Subject: Delivery robots for our hospitals

Hello,

Our porters spend much of the day carrying specimens and medicines between wards, pharmacy and laboratory. We want a self-driving delivery robot with three separately locked compartments to do this. Our hospital group expects to take 150 a year. Our own technicians will run the fleet and repair it from our budget, so damaged parts must come off with ordinary hand tools, and the battery must come out without dismantling the compartments.

Each compartment carries 10 kg and takes one of our transport boxes, 400 x 300 x 170 mm. It must stay locked if the power fails, yet an authorised person must still be able to get at the contents. Staff identify themselves with 13.56 MHz cards.

The robot may be at most 600 mm wide, 650 mm deep and 1,500 mm high, and weigh 70 kg empty. It must turn on the spot within an 800 mm circle, reach 1 m/s, climb 1 in 12 ramps fully loaded and cross lift sills of 12 mm. We need 9 hours of light duty, which we put at 60 W on average, from a 48 V supply.

From full speed on a level floor it must stop within 0.6 m of the emergency stop being pressed (button to IEC 60947-5-1, stop category 1 of IEC 60204-1). Touching an obstacle must also stop it. It must hold itself on a ramp without power. If it breaks down, one person should be able to roll it aside.

Everything outside, and inside the compartments, is wiped daily with disinfectant.

We are looking for a mid-priced machine that is cheap to keep running. You build service machines in small series by hand, so we don't expect large mould tools to pay at this number.

Regards,
Head of logistics and equipment

---

**1. The ramp and the stop size the drive.** I take 64 kg empty and 94 kg laden. On 1 in 12 the slope pulls 94 x 9.81 x 0.083 = 77 N, and rolling at 2% adds 18 N. Two hub motors with 170 mm tyres give 6 N m each, rated: 2 x 6 / 0.085 = 141 N. That leaves 46 N to accelerate. At 135 rpm they run at 1.2 m/s. Geared motors would add gearboxes and couplings to maintain. Each hub has a spring-applied 6 N m brake, so the pair also holds 141 N without power.

**2. Drive wheels at mid-length.** The farthest corner then sweeps a circle of about 725 mm. With the drive on the line of the rear castor swivels, 186 mm further back, it would sweep over 1,000 mm. Four 100 mm castors carry the corners.

**3. Grip that grows with the load.** Six wheels on a rigid floor plate would leave the drive wheels hanging over a dip. Springs over them would give one fixed force, too little when laden or too much when empty. So each drive wheel shares a rocker with a front castor.
- The axle lies 90 mm behind the pivot and the trailing castor touches down 64 mm ahead of it. The drive wheel takes 64/154 = 42% of the pivot's load; in reverse, with the castor swung round, it takes 56%.
- The pivot is 175 mm up and 79 mm ahead of the centre of what it carries. Braking force enters the body at that height. At 141/94 = 1.5 m/s² the rear castors stay down while that centre lies below 175 + 79 x 9.81/1.5 = 692 mm. At the motors' 12 N m peak the limit drops to about 430 mm, so the quick stop is held to 6 N m. Empty, the same torque would reach 141/64 = 2.2 m/s² and the limit would be about 525 mm, so the driver is set to slow at 1.5 m/s² at most, empty too. If the power fails on the move, the spring brakes still give the full 2.2 m/s², so both stops are to be tested. The centre's height, also with only the top compartment loaded, is still to be worked out. If it is above the limit, the brakes must be weaker: 4 N m each still hold 94 N against the ramp's 77 N.
- One hardened 16 mm shaft carries both rockers and keeps the wheels in line. About 345 N a side at 28 mm gives 9.7 N m if the castors carry it all, or 57 MPa in the 12 mm clip grooves; the drive wheels, further out than the shaft's supports, relieve it.
- A 12 mm step under the front castors turns the rockers by about 3 degrees. A narrow sill under the drive wheels asks for about 5, so there they press on polyurethane buffers, which begin to bear at about 4.

**4. Doors instead of drawers.** Three loaded drawers pulled out 500 mm put 30 kg about 350 mm ahead of the front castors' contact: 103 N m. The empty robot resists with roughly 64 x 9.81 x 0.144 = 90 N m, so it would tip. Doors leave the load where it is and need no runners.
- Each door turns on 4.9 mm pins in acetal bushes. The 2 mm steel leaves lie in the 3 mm gaps between doors, and below and above the stack.
- A slotted stay ends the swing at 110 degrees, and nylon washers under disc springs hold the door where it is left.
- The mouth is 352 x 225 mm, with 218 mm free under the stay's post.

**5. Locked without power, opened by key.** A magnetic lock would open when the supply fails. A sprung bolt with an 8 mm stroke stays shut, and a solenoid draws it for a moment. A key lock at the rear lifts all three bolts by cables. No wire runs onto a door.

**6. Weight straight down to the wheels.** Four posts carry the cabinet. The front pair stands over the pivot blocks. The rear pair stands 26 mm ahead of the pillars over the rear castors. A 10 mm aluminium beam holds those castors and bridges the battery. Above, four 20 mm aluminium uprights are braced by a 3 mm door frame and a 2 mm back panel. The covers carry no payload, so a cracked one can wait for a spare, unless it is the front base cover, which holds the bumper.

**7. Seeing, touching, stopping.** A 360 degree lidar sits in a slit between base and cabinet, and a depth camera looks 30 degrees down. The base top rises through the lidar's plane toward the rear, so a sonar looks astern. Two light sensors under the front corners watch for stair edges. The castors follow about 70 mm behind, far less than the stop from full speed takes, so the computer slows the robot to a creep of 0.15 m/s as soon as the camera sees stairs. If it reacts in 0.1 s, it then stops within 15 + 8 = 23 mm. Just after reversing, the castors still point ahead and touch only 22 mm behind the sensors, so there it must creep at 0.1 m/s, which takes 10 + 3 = 13 mm. Two more sensors look down behind the rear castors, at least 39 mm beyond the point where these touch the floor. The castors fill the corners, so the sensors sit 56 mm further in, and an edge met askew can reach a castor first. The robot therefore reverses only at 0.15 m/s, and only over floor that its camera has seen. The foam bumper leads the doors by 13 mm, with a steel hoop about 1 mm behind the front ledge. It is 31 mm deep in front, far less than the stopping distance, so lidar and camera must slow the robot first. The protection of people is still missed: a dearer safety-rated scanner must join the stop loop. It belongs in the nose of the base, no more than 200 mm up, because the lidar's plane at 250 mm passes over someone lying on the floor; its room between the front castors is to be checked. Stop button and bumper share one loop: the motor driver brakes, which takes 1.2/1.5 = 0.8 s from full speed, after 0.9 s the brakes set, and then the drive relay drops.

**8. Supply and cables.** A 48 V, 15 Ah pack holds 720 Wh and lies low between the wheels. It charges through two rear contacts or a socket. The power board is behind the computer and motor driver. A trunk cable and a network cable climb beside the compartments to the head, which holds the display computer and lock board. Motor leads roll in loops behind the axles as the rockers move.

**Making, at 150 a year**
- Large covers and door skins: vacuum-formed ABS, 3 and 2.5 mm, then routed. This asks for draft and rounded edges. Both base covers share one tool.
- Roof and belly: ABS sheet, bent hot. Base top, fascias and door panels: flat ABS sheet.
- Floor plate, deck, door frame, back panel and brackets: laser-cut, folded where needed.
- Uprights and door stiles: extruded section, sawn.
- Compartment liners: 0.8 mm stainless, folded, to stand up to wiping.
- Wheel carriers: milled 6061. Pins, pillars and bushes: turned.
- Screen pod and finger cups: injection moulded, being small enough for modest tools.
- Lidar mounts, dock block and camera bezel: printed nylon. Corner lenses: printed resin.
- Bought: hub motors, castors, battery, driver, computers, lidar, camera, 13.56 MHz card reader, locks, bumper and stop button.

**Assembly and service**
1. Weld hoop and lugs to the floor plate; fit pillars, castor beam, power board and electronics tray.
2. Slide in the battery and fit the dock block.
3. Hang shaft, rockers and hub motors under the deck, and lower it on.
4. Fit the base top, then the cabinet frame, liners and head.
5. Hang the doors from the lowest up, and set each lock to its shut door.
6. Fit back panel, sides, roof, surround and rear cover, then the lidar and base covers.
7. Before the first drive, load the braking limit into the motor driver, and the rules for stairs, reversing, sills and knocks on the cabinet into the computer.

For a battery change, four screws free the rear base cover, two the dock block and two the battery, which slides out. With the front base cover off, two screws let the lidar down. With the robot propped up, both base covers off and the motor's leads unplugged, a hub motor comes out sideways after four M6 screws.

**Check against the brief**
- Size: met, 506 x 586 x 1,338 mm within 600 x 650 x 1,500 mm. A rear bumper as deep as the front one, 31 mm, makes the depth 615 mm.
- Mass: to be weighed. The piece weights add up to about 64 kg; scanner, longer bumper, touch strips and brake lever come on top, under a limit of 70 kg.
- Box and 10 kg per compartment: the box fits end first, 300 x 170 mm through 352 x 218 mm and 400 mm into 500 mm. The thin liner floor's sag is to be tested.
- Turning circle: met, 725 mm against 800 mm.
- Speed: met, 1.2 m/s against 1 m/s.
- Ramp: met, 141 N against 95 N. Holding without power: met, 141 N against 77 N. Both rely on the tyres' grip: 95 N on an estimated 335 N asks for a friction of 0.28, so wet ramps are to be tested.
- Sill: missed from rest, to be tested with a run-up. From rest, a 100 mm castor needs a push of 0.86 of its load to climb 12 mm. The front pair carries an estimated 375 N laden, so that is about 320 N against the motors' peak of 2 x 12 / 0.085 = 282 N, and it can stick. Sills need a run-up of about 0.3 m/s, at which 94 kg carry the 4.5 J that lift 375 N by 12 mm, so the computer takes them at 0.4 m/s. If stopped by one, the robot backs off and retries.
- Stop: 1.2²/(2 x 1.5) = 0.48 m by calculation; reaction time and grip to be tested. Braking turns the rockers and takes 141 x 175/154 = 160 N off the drive wheels' 335 N, of which the body's pitch gives back only part. The friction this asks for is to be worked out; if a wiped floor can't give it, braking must be gentler and full speed must drop toward 1 m/s. The sequence is that of a category 1 stop, and the panel hole is made for a 22 mm button to IEC 60947-5-1.
- Nine hours: met at 60 W, 720/60 = 12 h when new. With 80% left, nine hours take 540/(0.8 x 48) = 14.1 Ah. A 12 Ah pack, about 1 kg lighter, would then last only 7.7 h; the 15 Ah pack still lasts 9.6 h. But the units' ratings add up to 51 W, and the released brakes take 16 W more, before any driving. The average is to be measured; above 576/9 = 64 W the aged pack falls short and must be larger.
- Stop on touch: provided at the front and front corners only, and only for creeping speed. The flanks behind, the rear and everything higher than 60 mm above the floor have no bumper, so this is missed there. The bumper must go right round the base, which costs depth and room at the charging contacts. Higher up, the computer stops the robot at a jump in motor current or a jolt at its inertial sensor, to be tested with light touches. A sill causes both as well, so this rule must rest while the robot crosses one, and a touch higher up then goes unnoticed. That stays open until the cabinet has touch strips of its own in the stop loop.
- Cards: a 13.56 MHz reader sits behind the upper fascia; its range through 5 mm of plastic is to be tested.
- Locked without power: met. The key opens all three compartments at once. Whether that is allowed with medicines aboard is a question to the buyer; if not, each bolt needs its own key lock.
- Rolling aside: met while the battery has charge, through a switch that lifts the brakes. Missed with a flat battery, as the brakes stay on. One hand lever that springs back, within reach while pushing, must lift both, which asks for hub motors whose brakes take a release cable.
- Disinfectant on ABS, acrylic, polycarbonate, printed nylon and resin, on the bumper's skin, and on the bare aluminium round the compartments, such as the back panel, door frame and top plate: to be tested.
- Battery access: met. Hand-tool repair: met, but bonded units, such as a door or the front cover with its bumper, are changed whole, and a door comes off only after the fascias, the surround and any doors above it. Price and running cost: not costed.

**Not yet in the model that follows**
- Holding up its release: scanner, touch all round, brake release.
- Control software and driver settings, to be written and tested before the first drive: braking limit, stairs, reversing, sills, knocks on the cabinet.

design.py (build123d, millimetres) builds the pieces and their assembly, and ends with product, the parts list, where each made piece names the folder of its shop programs. Its other words: bodies: what moves as one, the first standing still; joins: how the copies of a body hold; joints: a tree, each at 0 in the pose drawn; stops: copies that meet at the end of a range; loops: pins that close a linkage; followers: pushed along until they touch; rolls: how it runs on the floor; cables: drawn only; order: each copy with the way it comes from, and how far; show: about six seconds of the product at work; along: threaded on before the wire is fixed; bends: pressed aside as the other moves; carries: the load of its use; yearly: how many are made in a year; spec: the ratings, loads, sizes and flows of such a product; drives: what moves each axis; tools: tool points with their payload. Part 1 of 4:

FILE: design.py
import functools
import math

from build123d import *

# Hospital delivery robot with three locked compartments. It drives toward -y; the origin lies on the floor between the drive wheels.

SIDES = (-1, 1)
CLEAR = {3: 3.4, 4: 4.5, 5: 5.5, 6: 6.6, 8: 9}  # ISO 273 medium clearance holes
CLINCH_HOLE = {3: 4.2, 4: 5.4, 5: 6.4}
STANDOFF_HOLE = {3: 4.2, 5: 7.1}
PILOT = 2.8  # for ST3.5 tapping screws
TAPPING_CLEAR = 4
COUNTERSINK = {4: 8.96, 6: 13.44}  # ISO 10642
WASHER = (10, 5.3, 1)  # ISO 7089 M5
TIE_DEPTH = {6: 16, 8: 20}  # of the threads in the ends of bars
WALL, DRAFT, SEAM = 3, 1.5, 0.5  # formed ABS covers
LOW = (Align.CENTER, Align.CENTER, Align.MIN)
HIGH = (Align.CENTER, Align.CENTER, Align.MAX)


def tan(degrees):
    return math.tan(math.radians(degrees))


def cos(degrees):
    return math.cos(math.radians(degrees))


def sin(degrees):
    return math.sin(math.radians(degrees))


def four(x, y, centre=(0, 0)):
    return [(centre[0] + i * x, centre[1] + j * y) for i in SIDES for j in SIDES]


def pair(x, y):
    return [(-x, y), (x, y)]


def grid(centres, pitch, across, up):
    return [(x + pitch * (i - (across - 1) / 2), y + pitch * (j - (up - 1) / 2)) for x, y in centres for j in range(up) for i in range(across)]


# Cabinet
CAB_W, CAB_R, CAB_BOTTOM, ROOF_Z = 472, 70, 271, 1245
CAB_FRONT, CAB_REAR = -280, 270
CAB_H, MID_Z, MID_Y = ROOF_Z - CAB_BOTTOM, (ROOF_Z + CAB_BOTTOM) / 2, (CAB_FRONT + CAB_REAR) / 2
CAP_DEPTH, CAP_EDGE = 48, 8  # surround and rear cover
WRAP_L = CAB_REAR - CAB_FRONT - 2 * (CAP_DEPTH + SEAM)  # roof, belly and sides between them
WRAP_T = 4  # roof and belly
FASCIA_INSET, FASCIA_T, UPPER_FASCIA_Z, LOWER_FASCIA_Z = 11, 2, 1156, 361
JOINT_X, JOINT_W, JOINT_DEPTH, FASCIA_DROP = 160, 1, 1.2, 9  # the joints round the surround's corners are grooves in one piece
FASCIA_Y = CAB_FRONT - 0.04  # room for the waviness of the formed face behind
UPPER_SCREWS = pair(199, 1210)
LOWER_SCREWS = pair(199, 336) + pair(142, 314)
CAMERA_Z, CAMERA_RECESS, CAMERA_DEPTH, EYE_PITCH = 1202, (86, 36), 10, 28
CAMERA_TILT, CAMERA_GAP = 30, 3  # with its 58 degree field it sees the floor from 0.7 m ahead
READER_AT, READER_EARS, READER_STAND = (152, 1196), 34, 9
SIDE_H, SIDE_Z = UPPER_FASCIA_Z - LOWER_FASCIA_Z - 2 * SEAM, (UPPER_FASCIA_Z + LOWER_FASCIA_Z) / 2
LIGHT_Z, LIGHT_W, LIGHT_H, LIGHT_R, LIGHT_SINK, LIGHT_RAMP, LIGHT_BEVEL = 765, 90, 690, 20, 4, 30, 5
JOGGLE, LIGHT_T, LIGHT_RIM = 8, 3, 10  # the laps of the sides and the seat of the light's pane

# Doors
DOOR_W, DOOR_H, DOOR_PITCH, DOOR_FOOT, DOOR_CROWN = 422, 257, 260, 375, 17
DOOR_T, DOOR_WALL, DOOR_EDGE, PANEL_T = 16, 2.5, 4, 3
DOOR_BACK = CAB_FRONT + DOOR_T
CROWN_R = ((DOOR_W / 2) ** 2 + DOOR_CROWN ** 2) / (2 * DOOR_CROWN)
GAP_Z = [DOOR_FOOT + i * DOOR_PITCH for i in range(4)]
DOOR_Z = [z + DOOR_PITCH / 2 for z in GAP_Z[:3]]
SLOT_X, SLOT_W, SLOT_H, SLOT_R, SLOT_CHAMFER = 142, 28, 122, 9, 2
SLOT_LEAN = math.degrees(math.asin(SLOT_X / CROWN_R))
REVEAL_X, REVEAL_Z, REVEAL_DEPTH = (-214.5, 213), (373, 1159.6), 14
HINGE_X, HINGE_Y, HINGE_D, DOOR_SWING = -203, -273, 5, 110
LEAF_T, LEAF_X, LEAF_SCREWS = 2, -193, (12, 25)
PIN_D, PIN_COLLAR, PIN_L, PIN_TIP = 4.9, (8, 1), 15, (3.3, 3)
BUSH_D, BUSH_BORE, BUSH_HEAD, BUSH_HOLE, BUSH_L = 7, 5.1, (9, 6), 9.5, 12
STILE_ENDS, STILE_BORE, STILE_IN = (-122, 122), 6, 17  # a door has 1 of play between its leaves
LOCK_X, STRIKER_T, STRIKER_UP, STRIKER_SCREW, PANEL_SCREW = 194, 3, 19, 6, 85
BOLT_BACK, BOLT_W, BOLT_T, BOLT_STROKE, LOCK_SCREWS, LOCK_EAR_T = 13, 8, 9, 8, pair(5.5, 76), 2
EJECTOR_DOWN, EJECTOR_STROKE = 45, 12
MOUTH_W, MOUTH_H, MOUTH_R, SILL, GASKET_W, GASKET_H, GASKET_LIP = 352, 225, 8, 17, 8, 6.2, 0.6
RIB_UP, RIB_T, RIB_TONGUE, PEG, PEG_HOLE = 105, 5, 20, (9, 6), 8
STAY_PIVOT, STAY_POST, STAY_T, STAY_W, STAY_SLOT, STAY_PIN_L = (-143, -245), (-53, -241), 2, 16, 7.4, 10
FRICTION_WASHER, STAY_WASHER = (14, 7.2, 1), (15, 5.3, 1.2)  # nylon; ISO 7093 M5
DISC, DISC_H = (14, 7.2, 0.35), 0.5  # DIN 2093 C 14, 0.8 high when free, 115 N as fitted: with the washers it holds the door by 0.3 N m
STAY_UP, SHOULDER = RIB_UP + RIB_T / 2 + FRICTION_WASHER[2], (7, 3)  # DIN 923 M5
RAIL, RAIL_L, RAIL_UP, RAIL_STUDS, STUD_UP = (25, 15, 3), 350, 111, (-160, -75, 75, 160), 9

# Screen pod
POD_W, POD_FRONT, POD_REAR, POD_R, POD_TAPER, POD_TILT, POD_EDGE = 212, -276, -173, 18, 3, 45, 4
GLASS, GLASS_R, GLASS_T, GLASS_UP, ACTIVE = (188, 115), 10, 2, 66, (154, 86)
LCD = (165, 100, 6)
POD_CABLE, POD_FOOT_T, POD_FOOT_L = (0, -211), 1.5, 40
POD_SCREWS = four(80, 12, POD_CABLE)

# Cabinet frame
FRAME_T, BACK_T, FRAME_INSET, INSIDE_L = 3, 2, 8, 500
FRAME_Y, BACK_Y = MID_Y - INSIDE_L / 2, MID_Y + INSIDE_L / 2  # inner faces of door frame and back panel
UPRIGHT, CAB_FLOOR_Z, CAB_FLOOR_T, TOP_PLATE_Z, TOP_PLATE_T = 20, 370, 3, 1172, 2
UPRIGHT_X = CAB_W / 2 - JOGGLE - WALL - UPRIGHT / 2
UPRIGHT_L, UPRIGHT_Z = TOP_PLATE_Z - CAB_FLOOR_Z, (TOP_PLATE_Z + CAB_FLOOR_Z) / 2
UPRIGHTS = four(UPRIGHT_X, (INSIDE_L - UPRIGHT) / 2, (0, MID_Y))
FRAME_STEPS, SIDE_STEPS = (-350, -260, -95, 0, 95, 260, 350), (-310, -130, 130, 310)
SIDE_SCREWS = [p for dz in SIDE_STEPS for p in pair((INSIDE_L - UPRIGHT) / 2, UPRIGHT_Z + dz - SIDE_Z)]
FRAME_SCREWS = [p for dz in FRAME_STEPS for p in pair(UPRIGHT_X, UPRIGHT_Z + dz)]
LINER_W, LINER_T, LINER_R, LINER_LIP, TONGUE, TONGUE_UP = 360, 0.8, 2, 20, 20, (45, 220)
LINER_SCREWS = [p for z in GAP_Z[:3] for p in pair(120, z + 4)]
EAR_X, EAR_T, EAR_W, EAR_L, EAR_DROP = 130, 2, 30, 55, 14
EAR_SCREWS = four(EAR_X, CAB_H / 2 - WRAP_T - EAR_DROP, (0, MID_Z))
REAR_SCREWS = [p for z in (335, MID_Z, 1180) for p in pair(196, z)]
STANDOFF_L, SPACER_L = 22, FRAME_Y - FRAME_T - CAB_FRONT - WALL - WASHER[2]
STOP_AT, STOP_HOLE, SPEAKERS, SPEAKER_HOLES = (0, 1200), 22.3, pair(80, 1204), 21  # the stop button's hole to IEC 60947-5-1
DISH_D, DISH_DEPTH, DISH_HOLE = 64, 10, 43  # the stop button stands in a dish, 4 ahead of the dock contacts
KEY_AT, KEY_D, KEY_L, BARREL_D, BARREL_HOLE = (130, 1204), 22, 45, 18, 18.2  # emergency release of the locks; M18x1 barrels
RELEASE_RISER, RELEASE_UP, RELEASE_BOSS = (200, -200), 34, 6
GRILLE_D, GRILLE_PITCH, GRILLE, VENT_W, VENT_PITCH, HEAD_VENTS, HEAD_VENT_L = 4, 8, (7, 5), 5, 12, pair(120, 1110), 60
GRILLE_HOLES, HEAD_SLOTS = grid(SPEAKERS, GRILLE_PITCH, *GRILLE), grid(HEAD_VENTS, VENT_PITCH, 1, 4)
HEAD_Z = TOP_PLATE_Z + TOP_PLATE_T
HEAD_PC_AT, HEAD_PC, HEAD_PC_HOLES, STAND_H = (-50, -60), (120, 80, 24), (52, 46), 8
LOCK_BOARD_AT, LOCK_BOARD, BOARD_T, BOARD_R, BOARD_HOLE, BOARD_INSET = (110, 10), (100, 64), 1.6, 3, 3.2, 4
CAMERA_SIZE, CAMERA_SCREW, BRACKET_T = (90, 25, 25), 22.5, 2
CAMERA_FEET = pair(14, -208)
TRUNK_AT, RISER_AT, LOCK_RISERS, GROMMET_D, EYELET_D = (120, 133), (198, 133), pair(198, -170), 24, 12  # a grommet's bore of 20 passes USB, HDMI and XH plugs
ANTENNAS = pair(90, 120)
TRUNK_HOLDER, HOLDER_UP = (166, RISER_AT[1]), 20

# Base covers
BASE_W, BASE_L, BASE_R, SKIRT_Z, LEDGE_Z = 466, 540, 85, 28, 63
BASE_EDGE, SHOULDER_W, SHOULDER_SLOPE, LIP_W = 6, 23, 22, 7
TOP_Z, TOP_RISE, TOP_T = 244, 3.5, 3  # the base top at mid-length; it rises to the rear
LEDGE_OUT, LEDGE_END, LEDGE_EDGE = 9, 25, 6  # each ledge is a rounded block that fades into the wall
REAR_LEDGE_OUT, REAR_LEDGE_START = 4, 92
BUMPER_SIDE, BUMPER_FRONT, BUMPER_R, BUMPER_EDGE, BUMPER_Z, BUMPER_END = 11, 31, 112, 8, (33, 60), -72  # it leads the doors by 13
BUMPER_LEAD, LEAD_HOLE = -96, 10
LENS_Z, LENS_H, LENS_TURN, LENS_SPAN, LENS_BACK, LENS_R = 83, 32, 20, (-52, 42), 57, 4
LENS_MID, LENS_W = sum(LENS_SPAN) / 2, LENS_SPAN[1] - LENS_SPAN[0]
LAMP_BOARD, LAMP_UP, LAMP_BACK, LAMP_SCREW, LAMP_HOLE, LENS_RIM = (44, 34), 11, 73, (13, 12), 2.7, (3, 2)  # clear of the castor's swing
END_SCREW, SIDE_SCREW = (77, 71), (116, 98)  # along the wall, height
LIDAR_Y, LIDAR_HOLE, LIDAR_RING, RING_T, RING_NIB = -168, 104, 4, 2, (26, 7)
SWITCH_AT, SWITCH_WELL = (122, -202), (56, 44, 7)
SOCKET_AT, SOCKET_HOLE, BASE_VENTS, BASE_VENT_L, DOCK_W, DOCK_H = (48, 105), 16.2, pair(70, 175), 80, 120, 24  # GX16 socket, vents and dock contacts
DOCK_SENSOR_Z, SONAR_Z, SENSOR_L, FREEWHEEL_Z, FREEWHEEL_HOLE = 85, 120, 26, 175, (19.6, 13.3, 1)  # on the rear face
BASE_SLOTS = grid(BASE_VENTS, VENT_PITCH, 1, 4)

# Chassis
PLATE_Z, PLATE_T, PLATE_GAP, TAB_W, TAB_R = 30, 4, 12, 20, 4
PLATE_TOP = PLATE_Z + PLATE_T
HOOP, HOOP_R, HOOP_GAP, HOOP_END, LUG_L = (3, 20), 80, 0.5, -135, 36.8  # steel behind the bumper
HOOP_X, HOOP_Y = BASE_W / 2 - WALL - HOOP_GAP, -BASE_L / 2 - LEDGE_OUT + WALL + HOOP_GAP
FLOOR_SENSORS, FLOOR_SENSOR_D, FLOOR_SENSOR_L = pair(206, -226) + pair(94, 250), 8, 30  # the rear ones clear the castors' swing
TRACK, WHEEL_D, WHEEL_W, AXLE_D, AXLE_FLAT, AXLE_L, BRAKE_D = 380, 170, 46, 16, 6.5, 78, 84
AXLE_Z = WHEEL_D / 2
DECK_Z, DECK_T = 197, 4
DECK_TOP = DECK_Z + DECK_T

# Each drive wheel shares a rocker with a front castor, so that its grip grows with the load.
# The pivot lies high, and 79 ahead of the centre of what it carries, so that the rear castors stay down under the brakes
ROCKER_X, PIVOT_Y, PIVOT_Z, ROCK = 128, -90, 175, 5
PIVOT_D, PIVOT_FIT, PIVOT_PLAY, CLIP, CLIP_GROOVE = 16, 0.02, 0.25, (23, 12, 1.3), 1.35  # 16 g6; DIN 6799 12
CARRIER_W, CARRIER_BORE, CARRIER_TOP, CARRIER_WINDOW, CARRIER_WINDOW_AT = 32, 20, 50, 32, (55, -37)
CAP, CAP_SCREWS, CAP_THREAD, CAP_GAP = (CARRIER_W, 52, 10), (8.5, 17), 17, 0.5
FLANGE_D, FLANGE_T, PIVOT_BUSH_L, PIVOT_BUSH_BORE = 26, 2, 15, 16.2  # pressing closes a bush's bore by 0.1
BLOCK, BLOCK_SCREW, BLOCK_POCKET, SET_SCREW_L = (20, 64, 40), 23, (16, 5), 8
BLOCK_X = ROCKER_X + CARRIER_W / 2 + FLANGE_T + PIVOT_PLAY + BLOCK[0] / 2
CLIP_X = ROCKER_X - CARRIER_W / 2 - FLANGE_T - PIVOT_PLAY  # the clip's outer face
BUFFER, BUFFER_ARM, BUFFER_GIVE = (CARRIER_W, 16, 6), 34, 0.5  # polyurethane of 95 Shore A; the give of buffer and deck lies within the travel
CASTOR_H, CASTOR_D, CASTOR_TRAIL, CASTOR_HOLES, CASTOR_ROOM, CASTOR_SHIFT = 126, 100, 25, 23, 77, 10
FRONT_CASTORS, REAR_CASTORS = pair(ROCKER_X, -179), pair(150, 186)
CASTORS = [at for side in zip(FRONT_CASTORS, REAR_CASTORS) for at in side]
BEAM_T, BEAM_W, BEAM_MIDDLE, BEAM_NOTCH = 10, 64, (208, 137), (124, 27)
BEAM_TOP = CASTOR_H + BEAM_T
ARM_SCREWS, ARM_THREAD = four(CAP_SCREWS[0], 16, (0, -24)), 14  # from the pivot

# Pillars, battery and electrics
PILLAR_D, PILLAR_L, DECK_PILLAR_D = 16, CASTOR_H - PLATE_TOP, 20
TRAY_PILLARS, BEAM_PILLARS, LONG_PILLARS = pair(36, -92) + pair(85, 90), four(78, 51, (0, REAR_CASTORS[0][1])), pair(58, -112) + pair(135, 65)
POST_D, POSTS = 25, pair(BLOCK_X, PIVOT_Y) + pair(150, 160)
POST_L = CAB_FLOOR_Z - CAB_FLOOR_T - DECK_TOP
BATTERY, BATTERY_Y, BATTERY_FLANGE, BATTERY_PLAY = (120, 270, 80), 80, (100, 18, 3), 2
BATTERY_NOSE, BATTERY_BACK = BATTERY_Y - BATTERY[1] / 2, BATTERY_Y + BATTERY[1] / 2
BATTERY_SCREWS = pair(40, BATTERY_BACK + 10)
PAD_T, PAD_SQUEEZE, STRAP_T, STRAP_W, STRAP_FOOT, STRAP_Y = 6, 2, 2, 50, 82, BATTERY_NOSE + 36
STRAP_SCREWS = four(75, 15, (0, STRAP_Y))
MOTOR_HOLDERS, TERMINAL_T, HARNESS_Z = pair(92, -56), 0.8, 189
MOTOR_LOOP_AT, MOTOR_LOOP_R = (32, 74), 25
TRAY_Z, TRAY_T, TRAY_W, TRAY_ENDS, TRAY_TONGUE = PLATE_TOP + PILLAR_L, 2, 214, (-81, 100), 92
TRAY_TOP = TRAY_Z + TRAY_T
DRIVER_AT, DRIVER, COMPUTER_AT, COMPUTER, UNIT_HOLES = (-57.5, 0), (97, 130, 31), (51, 0), (110, 130, 36), (20, 71)
UNIT_SCREWS = four(*UNIT_HOLES, DRIVER_AT) + four(*UNIT_HOLES, COMPUTER_AT)
POWER_BOARD_AT, POWER_BOARD, POWER_SPACER = (0, 165), (200, 100), 10  # 50 behind driver and computer, for the plugs
FAN, FAN_T, FAN_HOLES, FAN_UP, FAN_Y = 40, 10, 16, 30, -118
LIDAR_Z, LIDAR_D, LIDAR_FOOT, LIDAR_H, LIDAR_SCREWS, LIDAR_LEAD = 220, 76, 18, 41, four(20, 20), 29
LIDAR_WAY, LIDAR_EARS, LIDAR_EAR_T, LIDAR_WALL = 81, pair(63, LIDAR_Y), 4, 3  # the lidar comes out downward through the deck
SEAT_EARS, TOP_STANDS = pair(52, LIDAR_Y + 36), pair(100, 215)
DOCK_Y, DOCK_SCREWS, CONTACT, CONTACT_X, CONTACT_SCREW = BASE_L / 2 + REAR_LEDGE_OUT, pair(12, 246), (46, 16, 4), 31, 13


def board_holes(size, centre=(0, 0)):
    return four(size[0] / 2 - BOARD_INSET, size[1] / 2 - BOARD_INSET, centre)


POWER_HOLES = board_holes(POWER_BOARD) + [(-4, s * (POWER_BOARD[1] / 2 - BOARD_INSET)) for s in SIDES]
POWER_STANDS = [(POWER_BOARD_AT[0] + x, POWER_BOARD_AT[1] + y) for x, y in POWER_HOLES]

# Plugs of the boards: the edge that each faces, and its place along that edge
POWER_PLUGS = {"drive": ("front", -55), "quick stop": ("front", -32), "fan": ("front", -16), "computer": ("front", 40),
               "left brake": ("left", -17), "bumper": ("left", -7), "left lamp": ("left", 3), "left floor": ("left", 15),
               "trunk": ("right", -32), "right brake": ("right", -17), "switch": ("right", -7), "right lamp": ("right", 3), "right floor": ("right", 15),
               "battery": ("rear", -48), "thermistor": ("rear", -34), "dock": ("rear", -19), "dock sensor": ("rear", 7), "sonar": ("rear", 19), "freewheel": ("rear", 30), "socket": ("rear", 48),
               "left rear floor": ("rear", -75), "right rear floor": ("rear", 75)}
LOCK_PLUGS = {"left light": ("front", -35), "lock 1": ("front", -19), "lock 2": ("front", -1), "lock 3": ("front", 17), "right light": ("front", 33),
              "computer": ("left", 0), "stop": ("rear", -20), "trunk": ("rear", 20)}


def plug_place(size, edge, along):
    return {"front": (along, -size[1] / 2), "rear": (along, size[1] / 2), "left": (-size[0] / 2, along), "right": (size[0] / 2, along)}[edge]


def stay_span(swing):
    """From a stay's pivot on the door to its post on the frame."""
    hinge = Vector(HINGE_X, HINGE_Y)
    return Vector(STAY_POST) - hinge - (Vector(STAY_PIVOT) - hinge).rotate(Axis.Z, -swing)


# Places

def front(x, y, z):
    """Local z looks forward, local y up."""
    return Location(Plane((x, y, z), (1, 0, 0), (0, -1, 0)))


def rear(x, y, z):
    return Location(Plane((x, y, z), (-1, 0, 0), (0, 1, 0)))


def flank(side, x, y, z):
    """Local z looks out to the left (-1) or right (1), local y up."""
    return Location(Plane((side * x, y, z), (0, side, 0), (side, 0, 0)))


def under(x, y, z):
    return Location((x, y, z), (180, 0, 0))


def on_top(x, y, lift=0):
    """On the sloping base top, above the point x, y."""
    return Location((x, y, TOP_Z + y * tan(TOP_RISE)), (TOP_RISE, 0, 0)) * Pos(0, 0, lift)


def wall_at(size, z):
    """How far from the middle the base covers' outer face stands at height z."""
    return size / 2 - (z - LEDGE_Z) * tan(DRAFT)


def on_end(end, x, z):
    """On the base's front (-1) or rear (1) face."""
    return (rear if end > 0 else front)(x, end * wall_at(BASE_L, z), z) * Rot(-DRAFT, 0, 0)


def on_flank(side, y, z):
    return flank(side, wall_at(BASE_W, z), y, z) * Rot(-DRAFT, 0, 0)


def lens_place(side):
    """At the axis of a front corner of the base, looking out through the middle of its lens."""
    return Location((side * (BASE_W / 2 - BASE_R), BASE_R - BASE_L / 2, LENS_Z), (0, 0, side * LENS_TURN)) * front(0, 0, 0) * Pos(side * LENS_MID, 0, 0)


def crown_at(x, inset=0):
    """The door's face at x, from its back."""
    return DOOR_T + DOOR_CROWN - CROWN_R + math.sqrt((CROWN_R - inset) ** 2 - x * x)


def from_mid(points):
    return [(x, z - MID_Z) for x, z in points]


def from_behind(points):
    return [(-x, z) for x, z in points]


SCREEN = Location((0, 0, 0), (POD_TILT, 0, 0)) * Pos(0, GLASS_UP, 0)  # the middle of the glass, from the pod's front foot
EYES = Location((0, 0, FASCIA_T - CAMERA_DEPTH), (CAMERA_TILT, 0, 0))  # the floor of the camera's bezel, from the fascia's back
CAMERA = front(0, FASCIA_Y, CAMERA_Z) * EYES * Pos(0, 0, -CAMERA_GAP - CAMERA_SIZE[2])  # the middle of the camera's back
SLOT = Location((SLOT_X, 0, crown_at(SLOT_X)), (0, SLOT_LEAN, 0))
COVER_SCREWS = {end: [on_end(end, s * END_SCREW[0], END_SCREW[1]) for s in SIDES] + [on_flank(s, end * SIDE_SCREW[0], SIDE_SCREW[1]) for s in SIDES] for end in SIDES}


# Shapes that several pieces share

def drafted(width, length, radius, z0, z1, inset=0, edge=0, sized_at=0, y=0, draft=DRAFT):
    """A rounded block with draft and a rounded top edge; with inset, the room inside a wall that thick."""
    grow = (sized_at - z0) * tan(draft) - inset / cos(draft)
    with BuildPart() as block:
        with BuildSketch(Plane.XY.offset(z0)):
            with Locations((0, y)):
                RectangleRounded(width + 2 * grow, length + 2 * grow, radius + grow)
        extrude(amount=z1 - inset - z0, taper=draft)
        if edge:
            fillet(block.edges().group_by(Axis.Z)[-1], edge - inset)
    return block.part


def folded(plane, points, thickness, radius):
    """The section of a sheet whose middle runs through the points, bent at that inner radius."""
    points = [Vector(p) for p in points]
    ways = [(b - a).normalized() for a, b in zip(points, points[1:])]
    left = [Vector(-w.Y, w.X) for w in ways]
    edges, ends = [], []
    for off in (thickness / 2, -thickness / 2):
        start = last = points[0] + left[0] * off
        for corner, w0, w1, n0, n1 in zip(points[1:], ways, ways[1:], left, left[1:]):
            back = (radius + thickness / 2) * tan(w0.get_angle(w1) / 2)
            a, b = corner - w0 * back + n0 * off, corner + w1 * back + n1 * off
            edges += [Edge.make_line(last, a), Edge.make_tangent_arc(a, w0, b)]
            last = b
        ends.append((start, points[-1] + left[-1] * off))
        edges.append(Edge.make_line(last, ends[-1][1]))
    edges += [Edge.make_line(a, b) for a, b in zip(*ends)]
    return plane * Face(Wire(edges))


def lathed(profile):
    """A body of revolution about z through the points (radius, z)."""
    with BuildPart() as body:
        with BuildSketch(Plane.XZ):
            Polygon(*profile, align=None)
        revolve(axis=Axis.Z)
    return body.part


def holes(*patterns):
    """A sketch of round holes: (diameter, points), ..."""
    with BuildSketch() as sketch:
        for diameter, points in patterns:
            with Locations(*points):
                Circle(diameter / 2)
    return sketch.sketch


# Covers of the cabinet

def cap_body(inset=0, below=0):
    return drafted(CAB_W, CAB_H, CAB_R, -below, CAP_DEPTH, inset, CAP_EDGE)


def reveal_outline(grow=0):
    with BuildSketch() as outline:
        with Locations((sum(REVEAL_X) / 2, sum(REVEAL_Z) / 2 - MID_Z)):
            RectangleRounded(REVEAL_X[1] - REVEAL_X[0] + 2 * grow, REVEAL_Z[1] - REVEAL_Z[0] + 2 * grow, 4 + grow)
    return outline.sketch


def surround_body(inset=0, below=0):
    """The cap with the doors' reveal sunk into it."""
    with BuildPart() as body:
        add(cap_body(inset, below))
        extrude(Pos(0, 0, CAP_DEPTH - REVEAL_DEPTH - inset) * reveal_outline(inset), amount=REVEAL_DEPTH + 1, taper=-DRAFT, mode=Mode.SUBTRACT)
        face = body.faces().filter_by(Plane.XY).sort_by(Axis.Z)[-1]
        fillet(face.inner_wires()[0].edges(), WALL + 1 - inset)
    return body.part


def surround_openings():
    with BuildSketch() as openings:
        add(reveal_outline(-0.5))
        with Locations((0, CAMERA_Z - MID_Z)):
            RectangleRounded(CAMERA_RECESS[0] + 10, CAMERA_RECESS[1] + 10, 10)
    return openings.sketch


def corner_joints():
    """The middle and the direction of each groove across the surround's rim."""
    x, z = CAB_W / 2 - FASCIA_INSET, CAB_H / 2 - FASCIA_INSET
    return [(p, 90) for p in four(JOINT_X, z)] + [(p, 0) for p in pair(x, UPPER_FASCIA_Z - MID_Z)]


def make_surround():
    with BuildPart() as surround:
        add(surround_body())
        add(surround_body(WALL, 1), mode=Mode.SUBTRACT)
        with BuildSketch():
            add([surround_openings(), holes((CLEAR[5], from_mid(UPPER_SCREWS + LOWER_SCREWS)))])
        extrude(amount=CAP_DEPTH, mode=Mode.SUBTRACT)
        with BuildSketch(Plane.XY.offset(CAP_DEPTH)):
            for at, turn in corner_joints():
                with Locations(at):
                    SlotCenterToCenter(2 * FASCIA_INSET, JOINT_W, rotation=turn)
        extrude(amount=-JOINT_DEPTH, mode=Mode.SUBTRACT)
    return surround.part


def rear_cover_body(inset=0, below=0):
    """The cap with the stop button's dish sunk into it."""
    with BuildPart() as body:
        add(cap_body(inset, below))
        with BuildSketch(Plane.XY.offset(CAP_DEPTH - DISH_DEPTH - inset)):
            with Locations(*from_mid([STOP_AT])):
                Circle(DISH_D / 2 - DISH_DEPTH + inset * tan(22.5))
        extrude(amount=DISH_DEPTH + 1, taper=-45, mode=Mode.SUBTRACT)
        fillet(body.faces().filter_by(Plane.XY).sort_by(Axis.Z)[-1].inner_wires()[0].edges(), WALL + 1 - inset)
    return body.part


def make_rear_cover():
    with BuildPart() as cover:
        add(rear_cover_body())
        add(rear_cover_body(WALL, 1), mode=Mode.SUBTRACT)
        with BuildSketch():
            add(holes((CLEAR[5], from_mid(REAR_SCREWS)), (DISH_HOLE, from_mid([STOP_AT])), (KEY_D + 2, from_mid(from_behind([KEY_AT]))), (GRILLE_D, from_mid(GRILLE_HOLES))))
            with Locations(*from_mid(HEAD_SLOTS)):
                SlotOverall(HEAD_VENT_L, VENT_W)
        extrude(amount=CAP_DEPTH, mode=Mode.SUBTRACT)
    return cover.part


def wrap(leg):
    """Roof or belly: a sheet bent round two corners of the cabinet, its outer face at z = 0."""
    x = (CAB_W - WRAP_T) / 2
    return folded(Plane.XZ, [(-x, -leg), (-x, -WRAP_T / 2), (x, -WRAP_T / 2), (x, -leg)], WRAP_T, CAB_R - WRAP_T)


def make_roof():
    with BuildPart() as roof:
        extrude(wrap(ROOF_Z - UPPER_FASCIA_Z), amount=WRAP_L / 2, both=True)
        extrude(Pos(0, -MID_Y) * holes((CLEAR[4], POD_SCREWS), (GROMMET_D + 4, [POD_CABLE])), amount=-WRAP_T, mode=Mode.SUBTRACT)
    return roof.part


def belly_blank():
    with BuildPart() as blank:
        extrude(wrap(LOWER_FASCIA_Z - CAB_BOTTOM), amount=WRAP_L / 2, both=True)
    return blank.part


def belly_holes():
    passes = [[(x, MID_Y - y) for x, y in points] for points in (POSTS, [TRUNK_AT])]
    return holes((POST_D + 2, passes[0]), (GROMMET_D, passes[1]))


def make_belly():
    with BuildPart() as belly:
        add(belly_blank())
        extrude(belly_holes(), amount=-2 * WRAP_T, mode=Mode.SUBTRACT)
    return belly.part


def side_body(inset=0, beyond=0):
    """A side from its laps up to its face at z = JOGGLE + WALL, with the light's recess."""
    top, lean = JOGGLE + WALL - inset, 10
    half = WRAP_L / 2 - inset / cos(lean)
    with BuildPart() as body:
        with BuildSketch(Plane.XZ) as section:
            lap = WALL - inset
            foot, crest, end = half + (inset + 1) * tan(lean), half + (inset + 1 - JOGGLE) * tan(lean), INSIDE_L / 2 - SEAM + beyond
            Polygon((-end, -1 - inset - beyond), (end, -1 - inset - beyond), (end, lap), (foot, lap), (crest, top), (-crest, top), (-foot, lap), (-end, lap), align=None)
            fillet(section.vertices().group_by(Axis.Y)[-1], WALL + 1 - inset)
            fillet(section.vertices().filter_by(lambda v: abs(abs(v.X) - foot) < 0.01), 1 + inset)
        extrude(amount=SIDE_H / 2 + beyond, both=True)
        bevel, ramp = (inset * tan(math.degrees(math.atan2(LIGHT_SINK, run)) / 2) for run in (LIGHT_BEVEL, LIGHT_RAMP))
        for z, wider, longer in ((top - LIGHT_SINK, 1, 1), (top, 1 + LIGHT_BEVEL, 1 + LIGHT_RAMP)):
            with BuildSketch(Plane.XY.offset(z)):
                with Locations((0, LIGHT_Z - SIDE_Z)):
                    RectangleRounded(LIGHT_W + 2 * (wider + bevel), LIGHT_H + 2 * (longer + ramp), LIGHT_R + longer / 2 + bevel)
        loft(ruled=True, mode=Mode.SUBTRACT)
    return body.part


def light_opening():
    with BuildSketch() as opening:
        with Locations((0, LIGHT_Z - SIDE_Z)):
            RectangleRounded(LIGHT_W - 2 * LIGHT_RIM, LIGHT_H - 2 * LIGHT_RIM, LIGHT_R - LIGHT_RIM)
    return opening.sketch


def make_side_skin():
    with BuildPart() as skin:
        add(side_body())
        add(side_body(WALL, 1), mode=Mode.SUBTRACT)
        with BuildSketch():
            add([light_opening(), holes((CLEAR[4], SIDE_SCREWS))])
        extrude(amount=JOGGLE + WALL, mode=Mode.SUBTRACT)
    return skin.part


def make_side_lens():
    with BuildPart() as lens:
        with BuildSketch():
            RectangleRounded(LIGHT_W, LIGHT_H, LIGHT_R)
        extrude(amount=LIGHT_T)
    return lens.part


def fascia_outline(z, keep):
    with BuildSketch() as outline:
        with Locations((0, MID_Z - z)):
            RectangleRounded(CAB_W - 2 * FASCIA_INSET, CAB_H - 2 * FASCIA_INSET, CAB_R - FASCIA_INSET)
        split(bisect_by=Plane.ZX, keep=keep)
    return outline.sketch


def make_upper_fascia():
    with BuildPart() as fascia:
        with BuildSketch():
            add(fascia_outline(UPPER_FASCIA_Z, Keep.TOP))
            with Locations((0, -UPPER_FASCIA_Z)):
                add(holes((CLEAR[5], UPPER_SCREWS)), mode=Mode.SUBTRACT)
                with Locations((0, CAMERA_Z)):
                    RectangleRounded(CAMERA_RECESS[0] + 2.8, CAMERA_RECESS[1] + 2.8, 7.4, mode=Mode.SUBTRACT)
        extrude(amount=FASCIA_T)
    return fascia.part


def make_lower_fascia():
    with BuildPart() as fascia:
        with BuildSketch():
            add(fascia_outline(LOWER_FASCIA_Z, Keep.BOTTOM))
            with Locations((0, CAB_BOTTOM + FASCIA_INSET - LOWER_FASCIA_Z)):
                RectangleRounded(2 * JOINT_X, 2 * FASCIA_DROP, 1)  # between the corners it reaches the lower edge
            with Locations((0, -LOWER_FASCIA_Z)):
                add(holes((CLEAR[5], LOWER_SCREWS)), mode=Mode.SUBTRACT)
        extrude(amount=FASCIA_T)
    return fascia.part


def make_camera_bezel():
    """A funnel in the upper fascia, its floor square to the camera; z = 0 is the fascia's back."""
    (w, h), floor = CAMERA_RECESS, Plane(EYES)
    with BuildPart() as bezel:
        with BuildSketch():
            RectangleRounded(w + 2, h + 2, 7)
        extrude(amount=FASCIA_T)
        with BuildSketch():
            RectangleRounded(w + 8, h + 8, 9)
        extrude(amount=-2)
        for plane, size in ((Plane.XY.offset(-2), (w + 1, h - 1, 7)), (floor.offset(-2), (w - 7, h - 17, 6))):
            with BuildSketch(plane):
                RectangleRounded(*size)
        loft(ruled=True)
        for plane, size in ((floor, (w - 10, h - 20, 5)), (Plane.XY.offset(FASCIA_T), (w, h, 6))):
            with BuildSketch(plane):
                RectangleRounded(*size)
        loft(ruled=True, mode=Mode.SUBTRACT)
        with BuildSketch(floor):
            with GridLocations(EYE_PITCH, 0, 3, 1):
                SlotOverall(13, 10)
        extrude(amount=-2, mode=Mode.SUBTRACT)
    return bezel.part


def pod_body(inset=0):
    depth = POD_REAR - POD_FRONT
    with BuildPart() as body:
        add(drafted(POD_W, 2 * depth + 2 * POD_R, POD_R, 0, depth + 20, inset, y=-POD_R, draft=POD_TAPER))
        split(bisect_by=Plane(SCREEN).offset(-inset * 1.4), keep=Keep.BOTTOM)
        face = body.faces().sort_by_distance(SCREEN.position)[0]
        fillet(face.edges().filter_by(lambda e: e.center().Z > 1), POD_EDGE - inset)
    return body.part


def screen_seat():
    """The recess for the screen frame, and the window behind it."""
    with BuildPart() as seat:
        with BuildSketch(Plane(SCREEN).offset(-GLASS_T)):
            RectangleRounded(GLASS[0] + 0.6, GLASS[1] + 0.6, GLASS_R + 0.3)
        extrude(amount=GLASS_T)
        with BuildSketch(Plane(SCREEN)):
            RectangleRounded(LCD[0] + 1.5, LCD[1] + 1.5, 1.5)
        extrude(amount=-WALL * 1.4)
    return seat.part


def make_screen_pod():
    """Its origin is the middle of its front foot."""
    with BuildPart() as pod:
        add(pod_body())
        add([pod_body(WALL), screen_seat()], mode=Mode.SUBTRACT)
    return pod.part


def make_pod_foot():
    """Bonded between the pod's sides; the roof is screwed to it."""
    t = POD_FOOT_T
    at = lambda z: POD_W / 2 - (WALL + t / 2 + 0.02) / cos(POD_TAPER) - z * tan(POD_TAPER)
    with BuildPart() as foot:
        extrude(folded(Plane.XZ, [(-at(22), 22), (-at(t / 2), t / 2), (at(t / 2), t / 2), (at(22), 22)], t, t), amount=POD_FOOT_L / 2, both=True)
        extrude(Pos(0, -POD_CABLE[1]) * holes((CLINCH_HOLE[4], POD_SCREWS), (GROMMET_D, [POD_CABLE])), amount=t, mode=Mode.SUBTRACT)
    return foot.part


def make_screen_frame():
    with BuildPart() as frame:
        with BuildSketch():
            RectangleRounded(*GLASS, GLASS_R)
            RectangleRounded(ACTIVE[0] + 0.6, ACTIVE[1] + 0.6, 0.8, mode=Mode.SUBTRACT)
        extrude(amount=GLASS_T)
    return frame.part


def make_display():
    """7 inch touch display, 1024 x 600; z = 0 is the face that is taped to the frame."""
    with BuildPart() as display:
        with BuildSketch():
            RectangleRounded(*LCD[:2], 1)
        extrude(amount=-LCD[2])
        with BuildSketch():
            RectangleRounded(*ACTIVE, 0.5)
        extrude(amount=GLASS_T)
        with Locations((0, 10, -LCD[2])):
            Box(60, 40, 5, align=HIGH)
    return display.part


# Doors: z = 0 is the door's back, the origin its middle

def door_body(inset=0, below=0):
    with BuildPart() as body:
        add(drafted(DOOR_W, DOOR_H, DOOR_EDGE + 1.5, -below, DOOR_T + DOOR_CROWN + 5, inset))
        with BuildSketch(Plane.XZ):
            with Locations((0, DOOR_T + DOOR_CROWN - CROWN_R)):
                Circle(CROWN_R - inset)
        extrude(amount=DOOR_H, both=True, mode=Mode.INTERSECT)
        fillet(body.faces().sort_by(Axis.Z)[-1].edges(), DOOR_EDGE - inset)
    return body.part


def make_door_skin():
    with BuildPart() as skin:
        add(door_body())
        add(door_body(DOOR_WALL, 1), mode=Mode.SUBTRACT)
        with BuildSketch(Plane(SLOT)):
            RectangleRounded(SLOT_W, SLOT_H, SLOT_R)
        extrude(amount=5, both=True, mode=Mode.SUBTRACT)
        with BuildSketch(Plane(SLOT).offset(-SLOT_CHAMFER)):
            RectangleRounded(SLOT_W, SLOT_H, SLOT_R)
        extrude(amount=SLOT_CHAMFER + 1, taper=-45, mode=Mode.SUBTRACT)
        with Locations((HINGE_X, 0, DOOR_BACK - HINGE_Y)):
            Cylinder(BUSH_HOLE / 2, DOOR_H + 2, rotation=(90, 0, 0), mode=Mode.SUBTRACT)
    return skin.part


def slot_cup_body(inset=0):
    """The cup's outside, or with inset its room, standing on the inner panel."""
    with BuildPart() as body:
        add(drafted(SLOT_W + 4, SLOT_H + 4, SLOT_R + 2, inset, crown_at(SLOT_X) + 5, inset, sized_at=crown_at(SLOT_X, DOOR_WALL) - PANEL_T, draft=-2))
        fillet(body.edges().group_by(Axis.Z)[0], 3.5 - inset)
    return body.part


def slot_cup_face(below=0):
    """The plane of the skin's inside over the cup."""
    return Plane(Pos(-SLOT_X, 0, -PANEL_T) * SLOT).offset(-DOOR_WALL - 0.15 - below)


def make_slot_cup():
    """The blue finger slot, bonded under the skin and backed by the inner panel."""
    with BuildPart() as cup:
        with BuildSketch():
            RectangleRounded(SLOT_W + 12, SLOT_H + 12, SLOT_R + 6)
        extrude(amount=DOOR_T + DOOR_CROWN, taper=-1)
        split(bisect_by=slot_cup_face(2), keep=Keep.TOP)
        add(slot_cup_body())
        split(bisect_by=slot_cup_face(), keep=Keep.BOTTOM)
        add(slot_cup_body(2), mode=Mode.SUBTRACT)
    return cup.part


# Covers of the base, in the robot's own frame

@functools.cache
def base_body(inset=0, below=0):
    """Both base covers as one solid, as they are formed over one tool."""
    z0, drop = SKIRT_Z - below, 20
    out = drop / tan(SHOULDER_SLOPE) - SHOULDER_W - inset * tan(SHOULDER_SLOPE / 2)
    with BuildPart() as crown:
        with BuildSketch(Plane(on_top(0, 0, WALL - inset - drop))) as eaves:
            RectangleRounded(BASE_W + 2 * out, BASE_L + 2 * out, BASE_R + out)
        extrude(amount=drop, taper=90 - SHOULDER_SLOPE)
        extrude(eaves.sketch, amount=-TOP_Z - 50)
    with BuildPart() as body:
        add(drafted(BASE_W, BASE_L, BASE_R, z0, TOP_Z + 40, inset, sized_at=LEDGE_Z))
        add(crown.part, mode=Mode.INTERSECT)
        depth = lambda edge: [Plane(on_top(0, 0, WALL - inset)).to_local_coords(edge @ t).Z for t in (0, 1)]
        fillet(body.edges().filter_by(lambda edge: all(-drop < z < -1 for z in depth(edge))), BASE_EDGE - inset)
        for out, y0, y1 in ((LEDGE_OUT, -BASE_L / 2 - LEDGE_OUT, LEDGE_END), (REAR_LEDGE_OUT, REAR_LEDGE_START, BASE_L / 2 + REAR_LEDGE_OUT)):
            add(drafted(BASE_W + 2 * out, y1 - y0, BASE_R + out, z0, LEDGE_Z, inset, LEDGE_EDGE, LEDGE_Z, (y0 + y1) / 2))
    return body.part


def top_opening():
    inset = SHOULDER_W + LIP_W
    with BuildSketch() as opening:
        RectangleRounded(BASE_W - 2 * inset, BASE_L - 2 * inset, BASE_R - inset)
    return opening.sketch


def lens_window(side, grow=0):
    with BuildSketch(Plane(lens_place(side)).offset(LENS_BACK)) as window:
        RectangleRounded(LENS_W + 2 * grow, LENS_H + 2 * grow, LENS_R + grow)
    return window.sketch


def base_half(end):
    with BuildPart() as half:
        add(base_body())
        add(base_body(WALL, 1), mode=Mode.SUBTRACT)
        split(bisect_by=Plane((0, end * SEAM / 2, 0), z_dir=(0, end, 0)))
        extrude(Pos(0, 0, DECK_TOP) * top_opening(), amount=100, mode=Mode.SUBTRACT)
        with Locations(*COVER_SCREWS[end]):
            Cylinder(CLEAR[3] / 2, 4 * WALL, mode=Mode.SUBTRACT)
    return half.part


def make_front_base_cover():
    with BuildPart() as cover:
        add(base_half(-1))
        for side in SIDES:
            extrude(lens_window(side), amount=BASE_R, mode=Mode.SUBTRACT)
        with Locations(flank(-1, BASE_W / 2 + LEDGE_OUT, BUMPER_LEAD, sum(BUMPER_Z) / 2)):
            Cylinder(LEAD_HOLE / 2, 4 * WALL, mode=Mode.SUBTRACT)  # the bumper's lead
    return cover.part


def dock_notch():
    with BuildSketch() as notch:
        with Locations((0, SKIRT_Z)):
            RectangleRounded(DOCK_W + 4, 2 * (PLATE_TOP + DOCK_H + 1.5 - SKIRT_Z), 3)
    return notch.sketch


def make_rear_base_cover():
    with BuildPart() as cover:
        add(base_half(1))
        with BuildSketch(Plane(rear(0, BASE_L / 2 - 15, 0))):
            add(dock_notch())
            with Locations(*BASE_SLOTS):
                SlotOverall(BASE_VENT_L, VENT_W)
            add(holes((SOCKET_HOLE, from_behind([SOCKET_AT])), (BARREL_HOLE, [(0, DOCK_SENSOR_Z), (0, SONAR_Z)])))
            with Locations((0, FREEWHEEL_Z)):
                RectangleRounded(*FREEWHEEL_HOLE)  # cut-out of a 21 x 15 rocker switch
        extrude(amount=30, mode=Mode.SUBTRACT)
    return cover.part


def top_point(x, y):
    return x, y / cos(TOP_RISE)


def make_base_top():
    """z = 0 is its upper face."""
    inset = SHOULDER_W + 2
    with BuildPart() as top:
        with BuildSketch():
            RectangleRounded(BASE_W - 2 * inset, BASE_L - 2 * inset, BASE_R - inset)
            add(holes((LIDAR_HOLE, [top_point(0, LIDAR_Y)]), (POST_D + 2, [top_point(*p) for p in POSTS]), (GROMMET_D, [top_point(*TRUNK_AT)]),
                      (TAPPING_CLEAR, [top_point(*p) for p in SEAT_EARS + TOP_STANDS])), mode=Mode.SUBTRACT)
            with Locations(top_point(*SWITCH_AT)):
                RectangleRounded(SWITCH_WELL[0] + 0.8, SWITCH_WELL[1] + 0.8, 4.4, mode=Mode.SUBTRACT)
        extrude(amount=-TOP_T)
    return top.part


def make_lidar_ring():
    r, (wide, long) = LIDAR_HOLE / 2 + LIDAR_RING, RING_NIB
    with BuildPart() as ring:
        with BuildSketch() as outline:
            Circle(r)
            Polygon((0, -r - long), (wide / 2, 2 - r), (-wide / 2, 2 - r), align=None)
            fillet(outline.vertices().sort_by(Axis.Y)[0], 2)
            Circle(LIDAR_HOLE / 2, mode=Mode.SUBTRACT)
        extrude(amount=RING_T)
    return ring.part


def make_switch_well():
    """z = 0 is the face of the base top."""
    w, l, depth = SWITCH_WELL
    with BuildPart() as well:
        with BuildSketch():
            RectangleRounded(w, l, 4)
        extrude(amount=-depth - 2)
        with BuildSketch(Plane.XY.offset(-TOP_T)):
            RectangleRounded(w + 8, l + 8, 8)
        extrude(amount=-2)
        with BuildSketch():
            RectangleRounded(w - 4, l - 4, 2)
        extrude(amount=-depth, mode=Mode.SUBTRACT)
        Box(19.3, 13, 4 * depth, mode=Mode.SUBTRACT)  # cut-out of a 21 x 15 rocker switch
    return well.part


def corner_lens(side):
    """In the frame of lens_place: the pane, flush with the cover, a rim that is bonded behind the wall, and a pad for the lamp board."""
    back, seat = lens_place(side).inverse(), WALL + 0.05
    inside = lambda inset: back * drafted(BASE_W, BASE_L, BASE_R, SKIRT_Z, DECK_Z, inset, sized_at=LEDGE_Z)
    with BuildPart() as pane:
        extrude(back * lens_window(side, -0.4), amount=BASE_R)
        add(inside(0), mode=Mode.INTERSECT)
    with BuildPart() as rim:
        extrude(back * lens_window(side, LENS_RIM[0]), amount=BASE_R)
        add(inside(seat + LENS_RIM[1]), mode=Mode.SUBTRACT)
        with BuildSketch(Plane.XY.offset(LAMP_BACK)):
            with Locations((0, LAMP_UP + LAMP_SCREW[1] - 1)):
                RectangleRounded(2 * LAMP_SCREW[0] + 8, 11, 2)
            add(Pos(0, LAMP_UP) * holes((1.8, pair(*LAMP_SCREW))), mode=Mode.SUBTRACT)
            with Locations((0, LAMP_UP + LAMP_SCREW[1] + 2)):
                RectangleRounded(10, 12, 1, mode=Mode.SUBTRACT)  # the pins of the board's socket
        extrude(amount=BASE_R)
        add(inside(seat), mode=Mode.INTERSECT)
    with BuildPart() as lens:
        add(pane.part)
        add(inside(seat + LENS_RIM[1]), mode=Mode.SUBTRACT)
        add(rim.part)
    return lens.part


def make_right_lens():
    return corner_lens(1)


def make_left_lens():
    with BuildPart() as lens:
        add(mirror(corner_lens(1), Plane.YZ, mode=Mode.PRIVATE))
    return lens.part

def make_bumper():
    """Foam safety bumper, bonded round the front ledge; it switches after 5 mm."""
    w, y = BASE_W + 2 * LEDGE_OUT, -BASE_L / 2 - LEDGE_OUT
    with BuildPart() as bumper:
        with BuildSketch(Plane.XY.offset(BUMPER_Z[0])):
            RectangleRounded(w + 2 * BUMPER_SIDE, 2 * (BUMPER_FRONT - y), BUMPER_R)
        extrude(amount=BUMPER_Z[1] - BUMPER_Z[0])
        fillet(bumper.edges().filter_by(Plane.XY), BUMPER_EDGE)
        add(drafted(w, -2 * y, BASE_R + LEDGE_OUT, SKIRT_Z, LEDGE_Z, sized_at=LEDGE_Z), mode=Mode.SUBTRACT)
        split(bisect_by=Plane(front(0, BUMPER_END, 0)))
    return bumper.part



def tab_section(plane, size, height):
    """A tab of the floor plate that rises along the covers' wall."""
    at = lambda z: wall_at(size, z) - (WALL + PLATE_T / 2) / cos(DRAFT)
    mid = PLATE_Z + PLATE_T / 2
    return folded(plane, [(size / 2 - 30, mid - PLATE_Z), (at(mid), mid - PLATE_Z), (at(height + 9), height + 9 - PLATE_Z)], PLATE_T, TAB_R)


def nose(inset=0):
    """The outline of the hoop, just inside the front ledge."""
    with BuildSketch() as outline:
        RectangleRounded(2 * (HOOP_X - inset), -2 * (HOOP_Y + inset), HOOP_R - inset)
        split(bisect_by=Plane(front(0, HOOP_END, 0)))
    return outline.sketch


def make_floor_plate():
    w, end = BASE_W - 2 * PLATE_GAP - 2, BASE_L / 2 - PLATE_GAP - 1
    with BuildPart() as plate:
        with BuildSketch():
            add(nose())
            with Locations((0, (HOOP_END + end) / 2)):
                Rectangle(w, end - HOOP_END)
            with Locations(*pair(TRACK / 2 + 20, 0)):
                RectangleRounded(WHEEL_W + 48, WHEEL_D - 4, 12, mode=Mode.SUBTRACT)
            with Locations(*pair(ROCKER_X + 20, 0)):
                RectangleRounded(CAP[0] + 48, BRAKE_D + 6, 8, mode=Mode.SUBTRACT)
            with Locations(*FRONT_CASTORS):
                SlotCenterToCenter(2 * CASTOR_SHIFT, 2 * CASTOR_ROOM, rotation=90, mode=Mode.SUBTRACT)
            for side, (x, y) in zip(SIDES, REAR_CASTORS):
                with Locations((x, y)):
                    Circle(CASTOR_ROOM, mode=Mode.SUBTRACT)
                with Locations((x + side * 20, y + 20)):
                    Rectangle(132, 132, mode=Mode.SUBTRACT)
            with Locations((0, BATTERY_Y)):
                RectangleRounded(BATTERY[0] - 36, BATTERY[1] - 50, 20, mode=Mode.SUBTRACT)  # cools the battery
            add(holes((CLEAR[6], TRAY_PILLARS + BEAM_PILLARS + LONG_PILLARS), (4, STRAP_SCREWS + BATTERY_SCREWS + DOCK_SCREWS), (FLOOR_SENSOR_D, FLOOR_SENSORS)), mode=Mode.SUBTRACT)
        extrude(amount=PLATE_T)
        for side in SIDES:
            extrude(tab_section(Plane((side * END_SCREW[0], 0, 0), (0, 1, 0), (1, 0, 0)), BASE_L, END_SCREW[1]), amount=TAB_W / 2, both=True)
            for y in (-SIDE_SCREW[0], SIDE_SCREW[0]):
                extrude(tab_section(Plane((0, y, 0), (side, 0, 0), (0, -side, 0)), BASE_W, SIDE_SCREW[1]), amount=TAB_W / 2, both=True)
        with Locations(*[Pos(0, 0, -PLATE_Z) * place for place in COVER_SCREWS[-1][2:] + COVER_SCREWS[1]]):
            Cylinder(1.5, 20, mode=Mode.SUBTRACT)
    return plate.part


def make_bumper_hoop():
    """Stitch welded to the floor plate's front edge; a blow on the bumper goes through the cover's ledge into it."""
    with BuildPart() as hoop:
        with BuildSketch():
            add(nose())
            add(nose(HOOP[0]), mode=Mode.SUBTRACT)
        extrude(amount=HOOP[1])
    return hoop.part


def make_cover_lug():
    """Welded upright on the floor plate; its origin lies on its thread, against the cover."""
    with BuildPart() as lug:
        with BuildSketch() as outline:
            with Locations((0, -LUG_L)):
                Rectangle(TAB_W, LUG_L + 9, align=(Align.CENTER, Align.MIN))
            fillet(outline.vertices().group_by(Axis.Y)[-1], TAB_R)
            Circle(1.5, mode=Mode.SUBTRACT)
        extrude(amount=-PLATE_T)
    return lug.part


def castor_screws(castors):
    return [p for at in castors for p in four(CASTOR_HOLES, CASTOR_HOLES, at)]


def make_castor_beam():
    """Bridges the battery and carries the power board; each wing has a rear castor below it and a pillar above."""
    x, y = REAR_CASTORS[1]
    back = BEAM_PILLARS[1][1] + 10
    with BuildPart() as beam:
        with BuildSketch() as outline:
            with Locations((0, y)):
                Rectangle(2 * x + BEAM_W, BEAM_W)
            with Locations((0, back)):
                Rectangle(*BEAM_MIDDLE, align=(Align.CENTER, Align.MAX))
                Rectangle(*BEAM_NOTCH, align=(Align.CENTER, Align.MAX), mode=Mode.SUBTRACT)  # leads, and the key to the battery's screws
            with Locations(POWER_BOARD_AT):
                Rectangle(BEAM_NOTCH[0], 56, mode=Mode.SUBTRACT)
            fillet(outline.vertices(), 6)
            add(holes((6, castor_screws(REAR_CASTORS)), (CLEAR[6], BEAM_PILLARS), (3, POWER_STANDS)), mode=Mode.SUBTRACT)
        extrude(amount=BEAM_T)
        with Locations(*[under(*at, 0) for at in REAR_CASTORS]):
            CounterSinkHole(CLEAR[6] / 2, COUNTERSINK[6] / 2, BEAM_T, 90)
    return beam.part


def make_castor_arm():
    """The front half of a rocker; its origin lies under the pivot."""
    y, wide, narrow = FRONT_CASTORS[0][1] - PIVOT_Y, BEAM_W / 2, CARRIER_W / 2
    half = [(wide, y - wide), (wide, y + wide), (narrow, -CARRIER_TOP + 8), (narrow, 2)]
    with BuildPart() as arm:
        with BuildSketch() as outline:
            Polygon(*half, *[(-x, y) for x, y in half[::-1]], align=None)
            fillet(outline.vertices(), 6)
            add(holes((6, castor_screws([(0, y)])), (CLEAR[6], ARM_SCREWS)), mode=Mode.SUBTRACT)
        extrude(amount=BEAM_T)
    return arm.part


def tie(diameter, length, thread):
    """A round bar, tapped at both ends."""
    with BuildPart() as bar:
        Cylinder(diameter / 2, length, align=LOW)
        chamfer(bar.edges().filter_by(GeomType.CIRCLE), 0.8)
        with Locations((0, 0, length), under(0, 0, 0)):
            Cylinder(thread / 2, TIE_DEPTH[thread], align=HIGH, mode=Mode.SUBTRACT)
    return bar.part


def make_pillar():
    return tie(PILLAR_D, PILLAR_L, 6)


def make_long_pillar():
    return tie(DECK_PILLAR_D, DECK_Z - PLATE_TOP, 6)


def make_short_pillar():
    return tie(DECK_PILLAR_D, DECK_Z - BEAM_TOP, 6)


def make_post():
    return tie(POST_D, POST_L, 8)


AXLE = (-PIVOT_Y, AXLE_Z - PIVOT_Z)  # from the pivot
CAP_SEAT, ARM_SEAT = AXLE[1] - AXLE_FLAT + CAP_GAP, BEAM_TOP - PIVOT_Z


def carrier_outline():
    """Seen from the right. Each slope of its roof comes to lie flat on a buffer."""
    ridge = (DECK_Z - BUFFER[2] + BUFFER_GIVE - PIVOT_Z) / cos(ROCK)
    eaves, near, far = ridge - CARRIER_TOP * tan(ROCK), AXLE[0] - CAP[1] / 2, AXLE[0] + CAP[1] / 2
    hollows = [(12, ARM_SEAT), (near, CAP_SEAT + 18)]
    with BuildSketch() as outline:
        Polygon((0, ridge), (-CARRIER_TOP, eaves), (-CARRIER_TOP, ARM_SEAT), *hollows, (near, CAP_SEAT), (far, CAP_SEAT), (far, CAP_SEAT + 28), (CARRIER_TOP, eaves), align=None)
        fillet([outline.vertices().sort_by_distance(p)[0] for p in hollows], 12)
        fillet(outline.vertices().filter_by(lambda v: v.X in (-CARRIER_TOP, CARRIER_TOP, far) or v.Y == CAP_SEAT), 3)
    return outline.sketch


def carrier_profile():
    with BuildSketch() as profile:
        add(carrier_outline())
        with Locations(AXLE):
            Circle(AXLE_D / 2, mode=Mode.SUBTRACT)
            Rectangle(AXLE_D, AXLE_D, align=(Align.CENTER, Align.MAX), mode=Mode.SUBTRACT)
    return profile.sketch


def make_wheel_carrier():
    """The rear half of a rocker; its origin lies on the pivot."""
    with BuildPart() as carrier:
        with BuildSketch(Plane.YZ):
            add(carrier_profile())
            add(holes((CARRIER_WINDOW, [CARRIER_WINDOW_AT])), mode=Mode.SUBTRACT)
        extrude(amount=CARRIER_W / 2, both=True)
        with Locations(*[flank(s, CARRIER_W / 2, 0, 0) for s in SIDES]):
            CounterSinkHole(CARRIER_BORE / 2, CARRIER_BORE / 2 + 0.5, CARRIER_W, 90)  # 20 H7
        extrude(Pos(0, AXLE[0], CAP_SEAT) * holes((6, four(*CAP_SCREWS))), amount=CAP_THREAD, mode=Mode.SUBTRACT)
        extrude(Pos(0, 0, ARM_SEAT) * holes((6, ARM_SCREWS)), amount=ARM_THREAD, mode=Mode.SUBTRACT)
    return carrier.part


def make_axle_cap():
    with BuildPart() as cap:
        with BuildSketch():
            RectangleRounded(*CAP[:2], 4)
            add(holes((CLEAR[6], four(*CAP_SCREWS))), mode=Mode.SUBTRACT)
        extrude(amount=CAP[2])
    return cap.part


def make_pivot_bush():
    """z = 0 is the flange's seat."""
    bore, r, end = PIVOT_BUSH_BORE / 2, (CARRIER_BORE + 0.09) / 2, -PIVOT_BUSH_L
    return lathed([(bore, end), (r - 0.5, end), (r, end + 0.5), (r, 0), (FLANGE_D / 2, 0), (FLANGE_D / 2, FLANGE_T), (bore, FLANGE_T)])


def make_pivot_shaft():
    """One ground shaft for both rockers, which keeps the two wheels in line."""
    r, end = (PIVOT_D - PIVOT_FIT) / 2, BLOCK_X + BLOCK[0] / 2
    inner = CLIP_X - (CLIP[2] + CLIP_GROOVE) / 2
    half = [(r, inner), (CLIP[1] / 2, inner), (CLIP[1] / 2, inner + CLIP_GROOVE), (r, inner + CLIP_GROOVE), (r, end - 1), (r - 1, end), (0, end)]
    return lathed([(x, -z) for x, z in half[::-1]] + half)
